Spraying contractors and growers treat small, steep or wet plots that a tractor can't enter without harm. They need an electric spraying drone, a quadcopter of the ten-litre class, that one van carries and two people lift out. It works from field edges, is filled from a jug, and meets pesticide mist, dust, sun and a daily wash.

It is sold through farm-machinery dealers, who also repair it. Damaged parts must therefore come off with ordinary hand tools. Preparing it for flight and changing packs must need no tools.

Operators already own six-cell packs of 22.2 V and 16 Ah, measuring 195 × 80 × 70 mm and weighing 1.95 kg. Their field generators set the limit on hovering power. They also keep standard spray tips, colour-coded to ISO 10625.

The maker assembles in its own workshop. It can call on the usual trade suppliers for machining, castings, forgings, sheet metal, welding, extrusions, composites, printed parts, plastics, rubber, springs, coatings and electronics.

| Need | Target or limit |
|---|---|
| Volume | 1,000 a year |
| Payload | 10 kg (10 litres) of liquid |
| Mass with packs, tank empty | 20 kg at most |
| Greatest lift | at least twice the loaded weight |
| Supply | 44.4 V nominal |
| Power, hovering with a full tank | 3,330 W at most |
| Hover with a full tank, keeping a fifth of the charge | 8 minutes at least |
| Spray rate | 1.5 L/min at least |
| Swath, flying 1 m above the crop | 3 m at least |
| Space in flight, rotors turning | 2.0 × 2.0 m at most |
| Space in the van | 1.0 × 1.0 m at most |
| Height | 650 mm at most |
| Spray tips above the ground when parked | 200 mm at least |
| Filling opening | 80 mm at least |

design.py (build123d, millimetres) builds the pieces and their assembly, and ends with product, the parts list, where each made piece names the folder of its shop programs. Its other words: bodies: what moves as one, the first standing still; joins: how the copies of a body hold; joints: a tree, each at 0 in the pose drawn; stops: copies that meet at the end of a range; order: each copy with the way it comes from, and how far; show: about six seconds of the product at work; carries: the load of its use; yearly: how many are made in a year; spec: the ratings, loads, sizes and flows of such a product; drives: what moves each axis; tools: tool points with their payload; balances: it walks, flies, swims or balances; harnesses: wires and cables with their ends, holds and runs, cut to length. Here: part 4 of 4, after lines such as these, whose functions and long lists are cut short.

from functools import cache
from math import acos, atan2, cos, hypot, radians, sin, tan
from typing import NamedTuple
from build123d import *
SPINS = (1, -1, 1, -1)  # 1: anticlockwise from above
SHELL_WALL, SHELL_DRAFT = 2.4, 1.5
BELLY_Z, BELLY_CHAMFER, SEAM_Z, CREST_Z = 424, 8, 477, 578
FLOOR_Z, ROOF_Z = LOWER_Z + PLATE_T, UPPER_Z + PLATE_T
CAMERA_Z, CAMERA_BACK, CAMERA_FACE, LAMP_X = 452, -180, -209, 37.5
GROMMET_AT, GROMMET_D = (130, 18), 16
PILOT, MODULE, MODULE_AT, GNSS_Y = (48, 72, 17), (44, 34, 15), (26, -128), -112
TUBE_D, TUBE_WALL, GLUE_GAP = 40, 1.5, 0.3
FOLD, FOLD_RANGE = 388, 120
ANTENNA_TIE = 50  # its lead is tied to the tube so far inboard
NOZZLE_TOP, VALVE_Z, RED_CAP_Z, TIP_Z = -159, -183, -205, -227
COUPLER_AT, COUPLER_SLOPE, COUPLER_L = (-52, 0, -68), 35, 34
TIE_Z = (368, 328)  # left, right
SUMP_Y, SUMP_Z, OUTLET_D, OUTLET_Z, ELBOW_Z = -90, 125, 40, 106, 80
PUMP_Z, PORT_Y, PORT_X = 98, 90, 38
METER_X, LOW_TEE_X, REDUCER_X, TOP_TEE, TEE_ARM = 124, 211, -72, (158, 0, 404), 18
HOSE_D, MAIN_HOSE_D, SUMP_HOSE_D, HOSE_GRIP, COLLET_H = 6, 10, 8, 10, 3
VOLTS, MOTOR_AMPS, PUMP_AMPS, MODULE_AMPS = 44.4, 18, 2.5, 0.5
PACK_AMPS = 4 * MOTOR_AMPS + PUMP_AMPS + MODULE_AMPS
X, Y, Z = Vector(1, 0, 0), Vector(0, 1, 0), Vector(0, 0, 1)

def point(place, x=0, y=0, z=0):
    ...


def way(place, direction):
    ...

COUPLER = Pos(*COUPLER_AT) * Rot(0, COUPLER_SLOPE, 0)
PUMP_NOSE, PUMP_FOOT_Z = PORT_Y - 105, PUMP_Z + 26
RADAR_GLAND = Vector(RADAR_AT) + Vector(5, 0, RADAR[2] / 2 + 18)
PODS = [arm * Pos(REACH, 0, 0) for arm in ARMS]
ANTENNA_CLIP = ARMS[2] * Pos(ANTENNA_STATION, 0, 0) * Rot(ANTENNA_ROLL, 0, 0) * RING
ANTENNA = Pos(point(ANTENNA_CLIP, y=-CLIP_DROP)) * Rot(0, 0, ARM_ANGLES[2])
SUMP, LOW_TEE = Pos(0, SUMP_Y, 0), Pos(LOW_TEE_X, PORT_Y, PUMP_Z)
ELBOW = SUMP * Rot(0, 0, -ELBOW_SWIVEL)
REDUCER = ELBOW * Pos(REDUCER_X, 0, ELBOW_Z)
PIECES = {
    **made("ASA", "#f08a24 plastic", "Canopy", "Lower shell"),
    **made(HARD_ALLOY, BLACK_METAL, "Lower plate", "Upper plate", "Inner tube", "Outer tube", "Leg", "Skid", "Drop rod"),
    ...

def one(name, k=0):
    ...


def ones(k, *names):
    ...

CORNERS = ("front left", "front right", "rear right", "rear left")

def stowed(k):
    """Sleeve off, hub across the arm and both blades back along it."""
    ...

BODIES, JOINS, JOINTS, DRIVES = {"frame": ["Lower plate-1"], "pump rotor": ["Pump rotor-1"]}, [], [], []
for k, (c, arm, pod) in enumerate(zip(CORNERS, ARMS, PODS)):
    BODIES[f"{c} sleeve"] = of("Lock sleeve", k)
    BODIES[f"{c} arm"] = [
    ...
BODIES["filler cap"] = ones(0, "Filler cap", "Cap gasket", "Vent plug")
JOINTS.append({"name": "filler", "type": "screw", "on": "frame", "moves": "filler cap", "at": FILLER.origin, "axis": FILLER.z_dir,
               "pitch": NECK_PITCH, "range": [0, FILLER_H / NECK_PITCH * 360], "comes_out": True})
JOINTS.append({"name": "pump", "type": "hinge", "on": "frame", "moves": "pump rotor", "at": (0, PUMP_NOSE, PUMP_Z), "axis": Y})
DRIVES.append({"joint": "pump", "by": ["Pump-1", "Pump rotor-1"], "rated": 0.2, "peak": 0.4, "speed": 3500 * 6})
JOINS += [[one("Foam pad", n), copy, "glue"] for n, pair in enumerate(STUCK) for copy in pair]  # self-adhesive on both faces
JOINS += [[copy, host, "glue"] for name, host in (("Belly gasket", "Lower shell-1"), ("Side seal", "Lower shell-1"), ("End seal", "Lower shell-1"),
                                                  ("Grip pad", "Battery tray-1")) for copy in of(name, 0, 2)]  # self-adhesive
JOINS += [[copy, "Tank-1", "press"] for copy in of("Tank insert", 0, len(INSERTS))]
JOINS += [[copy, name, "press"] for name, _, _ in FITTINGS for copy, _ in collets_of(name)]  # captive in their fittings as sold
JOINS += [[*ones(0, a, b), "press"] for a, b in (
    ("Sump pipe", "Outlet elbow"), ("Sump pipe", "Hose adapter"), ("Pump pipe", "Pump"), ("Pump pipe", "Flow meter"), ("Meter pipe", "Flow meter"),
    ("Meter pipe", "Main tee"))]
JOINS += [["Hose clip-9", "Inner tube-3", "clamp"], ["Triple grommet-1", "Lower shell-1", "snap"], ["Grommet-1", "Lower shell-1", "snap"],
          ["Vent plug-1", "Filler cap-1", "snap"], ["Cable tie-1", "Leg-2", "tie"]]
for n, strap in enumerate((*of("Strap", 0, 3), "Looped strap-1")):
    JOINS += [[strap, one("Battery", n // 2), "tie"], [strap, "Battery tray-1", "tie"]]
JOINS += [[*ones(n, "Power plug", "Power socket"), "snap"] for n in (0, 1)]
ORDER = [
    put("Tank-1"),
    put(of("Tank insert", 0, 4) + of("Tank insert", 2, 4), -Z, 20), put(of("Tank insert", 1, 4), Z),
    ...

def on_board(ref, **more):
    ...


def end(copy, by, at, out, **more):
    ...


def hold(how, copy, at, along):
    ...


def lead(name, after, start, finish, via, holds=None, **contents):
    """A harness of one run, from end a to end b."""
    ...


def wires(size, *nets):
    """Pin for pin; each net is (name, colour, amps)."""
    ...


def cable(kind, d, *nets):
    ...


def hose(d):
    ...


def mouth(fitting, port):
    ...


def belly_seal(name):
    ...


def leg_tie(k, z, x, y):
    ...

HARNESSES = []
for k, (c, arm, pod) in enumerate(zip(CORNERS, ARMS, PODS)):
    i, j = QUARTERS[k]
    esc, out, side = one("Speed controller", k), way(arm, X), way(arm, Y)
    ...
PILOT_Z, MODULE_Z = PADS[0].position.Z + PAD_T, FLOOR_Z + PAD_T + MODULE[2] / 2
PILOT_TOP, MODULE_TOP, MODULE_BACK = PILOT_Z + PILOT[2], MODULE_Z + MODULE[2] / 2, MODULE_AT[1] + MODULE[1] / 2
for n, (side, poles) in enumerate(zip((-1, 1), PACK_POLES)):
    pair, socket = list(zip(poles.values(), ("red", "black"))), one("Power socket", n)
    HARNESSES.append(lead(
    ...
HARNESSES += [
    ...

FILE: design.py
    lead("camera lead", "@camera", end("Camera-1", "lead", (30, CAMERA_BACK, CAMERA_Z + 14), Y), end("Receiver-1", "JST GH 4", (34, MODULE_AT[1] + 6, MODULE_TOP), Z, row=X),
         [75, (33, -140, 476)], wires=wires("AWG28", ("+12V", "red", 0.5), ("GND", "black", 0.5), ("VIDEO", "yellow", 0.01), ("LAMPS", "white", 0.01))),
    lead("satellite lead", "@deck", end("Satellite unit-1", "lead", (0, GNSS_Y + 28, ROOF_Z + 8), Y), end("Flight controller-1", "JST GH 5", (0, -26, PILOT_TOP), Z, row=X),
         [80], cables=cable("4x0.14 cable", 3.9, ("+5V", "red", 0.1), ("GND", "black", 0.1), ("CAN_H", "yellow", 0.01), ("CAN_L", "green", 0.01))),
    lead("antenna lead", "Antenna nut-1", end("Antenna-1", "lead", point(ANTENNA, -8), way(ANTENNA, -X)), end("Receiver-1", "SMA", (30, MODULE_BACK, MODULE_Z), Y),
         [46, "tie", 150, (152, 104, 428), (146, 60, 408), (137, 26, 404), "belly", 225, (120, -20, 462), (75, -38, 486), (30, -60, 470)],
         {"tie": hold("tie", "Inner tube-3", point(ANTENNA_CLIP, 0, -TUBE_D / 2 - 1, -ANTENNA_TIE), way(ANTENNA, -X)), "belly": belly_seal("antenna")},
         cables=cable("coax", 1.4)),
    lead("pump lead", "Leg socket screw-1", end("Pump-1", "lead", (25.5, PUMP_NOSE + 58, PUMP_Z), X), on_board("J10"),
         [240, (110, 45, 150), "low", 122, "high", 90, "belly", 135, (88, 22, 480)],
         {"low": leg_tie(2, 240, 0, -13), "high": leg_tie(2, 350, 0, -13), "belly": belly_seal("pump")},
         cables=cable("3x0.34 cable", 4.6, ("VPUMP", "red", PUMP_AMPS), ("GND", "black", PUMP_AMPS), ("PUMP", "white", 0.01))),
    lead("flow meter lead", "Leg socket screw-1", end("Flow meter-1", "lead", (METER_X, PORT_Y, PUMP_Z + 23), Z), on_board("J11"),
         [175, (165, 45, 185), "low", 100, "high", 100, "belly", 160, (85, 14, 487)],
         {"low": leg_tie(2, 250, 7, -11), "high": leg_tie(2, 340, 7, -11), "belly": belly_seal("meter")},
         cables=cable("3x0.14 cable", 3.5, ("SENSOR_5V", "red", 0.02), ("GND", "black", 0.02), ("FLOW", "yellow", 0.01))),
    lead("radar lead", "Leg socket screw-1", end("Radar-1", "lead", RADAR_GLAND, Z), on_board("J12", fitted_in_place=True),
         [96, (-160, -50, 208), "low", 134, "high", 70, "belly", 135, (-88, -22, 480)],
         {"low": leg_tie(0, 244, 0, 13), "high": leg_tie(0, TIE_Z[0], 0, 13),
          "belly": hold("by", "Grommet-1", (-GROMMET_AT[0], -GROMMET_AT[1], BELLY_Z + SHELL_WALL / 2), Z)},
         cables=cable("4x0.14 cable", 3.9, ("SENSOR_5V", "red", 0.3), ("GND", "black", 0.3), ("RADAR_TX", "green", 0.01), ("RADAR_RX", "blue", 0.01))),
    lead("suction hose", "Cable tie-1", end("Hose adapter-1", "fitting", point(REDUCER, HOSE_GRIP - COUPLER_L / 2), way(ELBOW, -X)),
         end("Pump-1", "fitting", (HOSE_GRIP - PORT_X, PORT_Y, PUMP_Z), -X), [218, (-112, 0, 86)],
         cables=hose(MAIN_HOSE_D)),
    lead("right riser", "Cable tie-1", mouth("Main tee-1", 0), mouth("Arm tee-2", 2), [296, (202, 84, 230), (180, 36, 305)], cables=hose(SUMP_HOSE_D)),
    lead("left riser", "Cable tie-1", mouth("Main tee-1", 1), mouth("Arm tee-1", 2),
         [520, (160, 100, 42), (60, 124, 92), (-110, 112, 160), "tie", 189, (-184, 44, 305)], {"tie": leg_tie(3, 225, 6, 14)}, cables=hose(SUMP_HOSE_D)),
]

# ================================================================ product
product = {
    "name": "Ten-litre spraying quadcopter",
    "yearly": 1000,
    "pieces": PIECES,
    "bodies": BODIES,
    "joins": JOINS,
    "joints": JOINTS,
    "stops": [{"joint": f"{c} fold", "at": at, "between": ones(k, "Inner hinge", "Outer hinge")} for k, c in enumerate(CORNERS) for at in (0, FOLD_RANGE)],
    "drives": DRIVES,
    "tools": [{"on": "Tank-1", "at": (0, -20, 235), "payload_kg": 10}],
    "balances": True,  # it flies
    "order": ORDER,
    "harnesses": HARNESSES,
    "carries": [{"on": ["Tank-1"], "newtons": 100}],
    "show": [
        {"move": {"pump": 1800, **{f"{c} rotor": spin * 1440 for c, spin in zip(CORNERS, SPINS)}}, "seconds": 3, "steady": True},
        {"move": {name: value + SPINS[k] * 1440 * name.endswith("rotor") for k in range(4) for name, value in stowed(k).items()}, "seconds": 1.5},
        {"move": {f"{c} fold": FOLD_RANGE for c in CORNERS}, "seconds": 1.5},
        {"move": {f"{c} fold": 0 for c in CORNERS}, "seconds": 1},
        {"move": {name: 0 for k in range(4) for name in stowed(k) if not name.endswith("rotor")}, "seconds": 1}],
    "spec": {"grams": 18500, "volts": VOLTS, "watts": round(VOLTS * PACK_AMPS), "size": [None, None, CREST_Z],
             "flows": [{"of": "water", "bar": 0, "in": (0, SUMP_Y, SUMP_Z), "out": point(REDUCER, 2 - COUPLER_L / 2), "bore": 5},
                       {"of": "water", "bar": 3.5, "in": (2 - PORT_X, PORT_Y, PUMP_Z), "out": point(LOW_TEE, z=TEE_ARM - 2), "bore": 5},
                       *({"of": "water", "bar": 3.5, "in": point(pod * COUPLER, 2 - COUPLER_L / 2), "out": point(pod, z=TIP_Z + 2), "bore": 1.2} for pod in PODS)],
             "loads": [{"on": one("Propeller hub", k), "newtons": 150, "way": Z} for k in range(4)]},
}
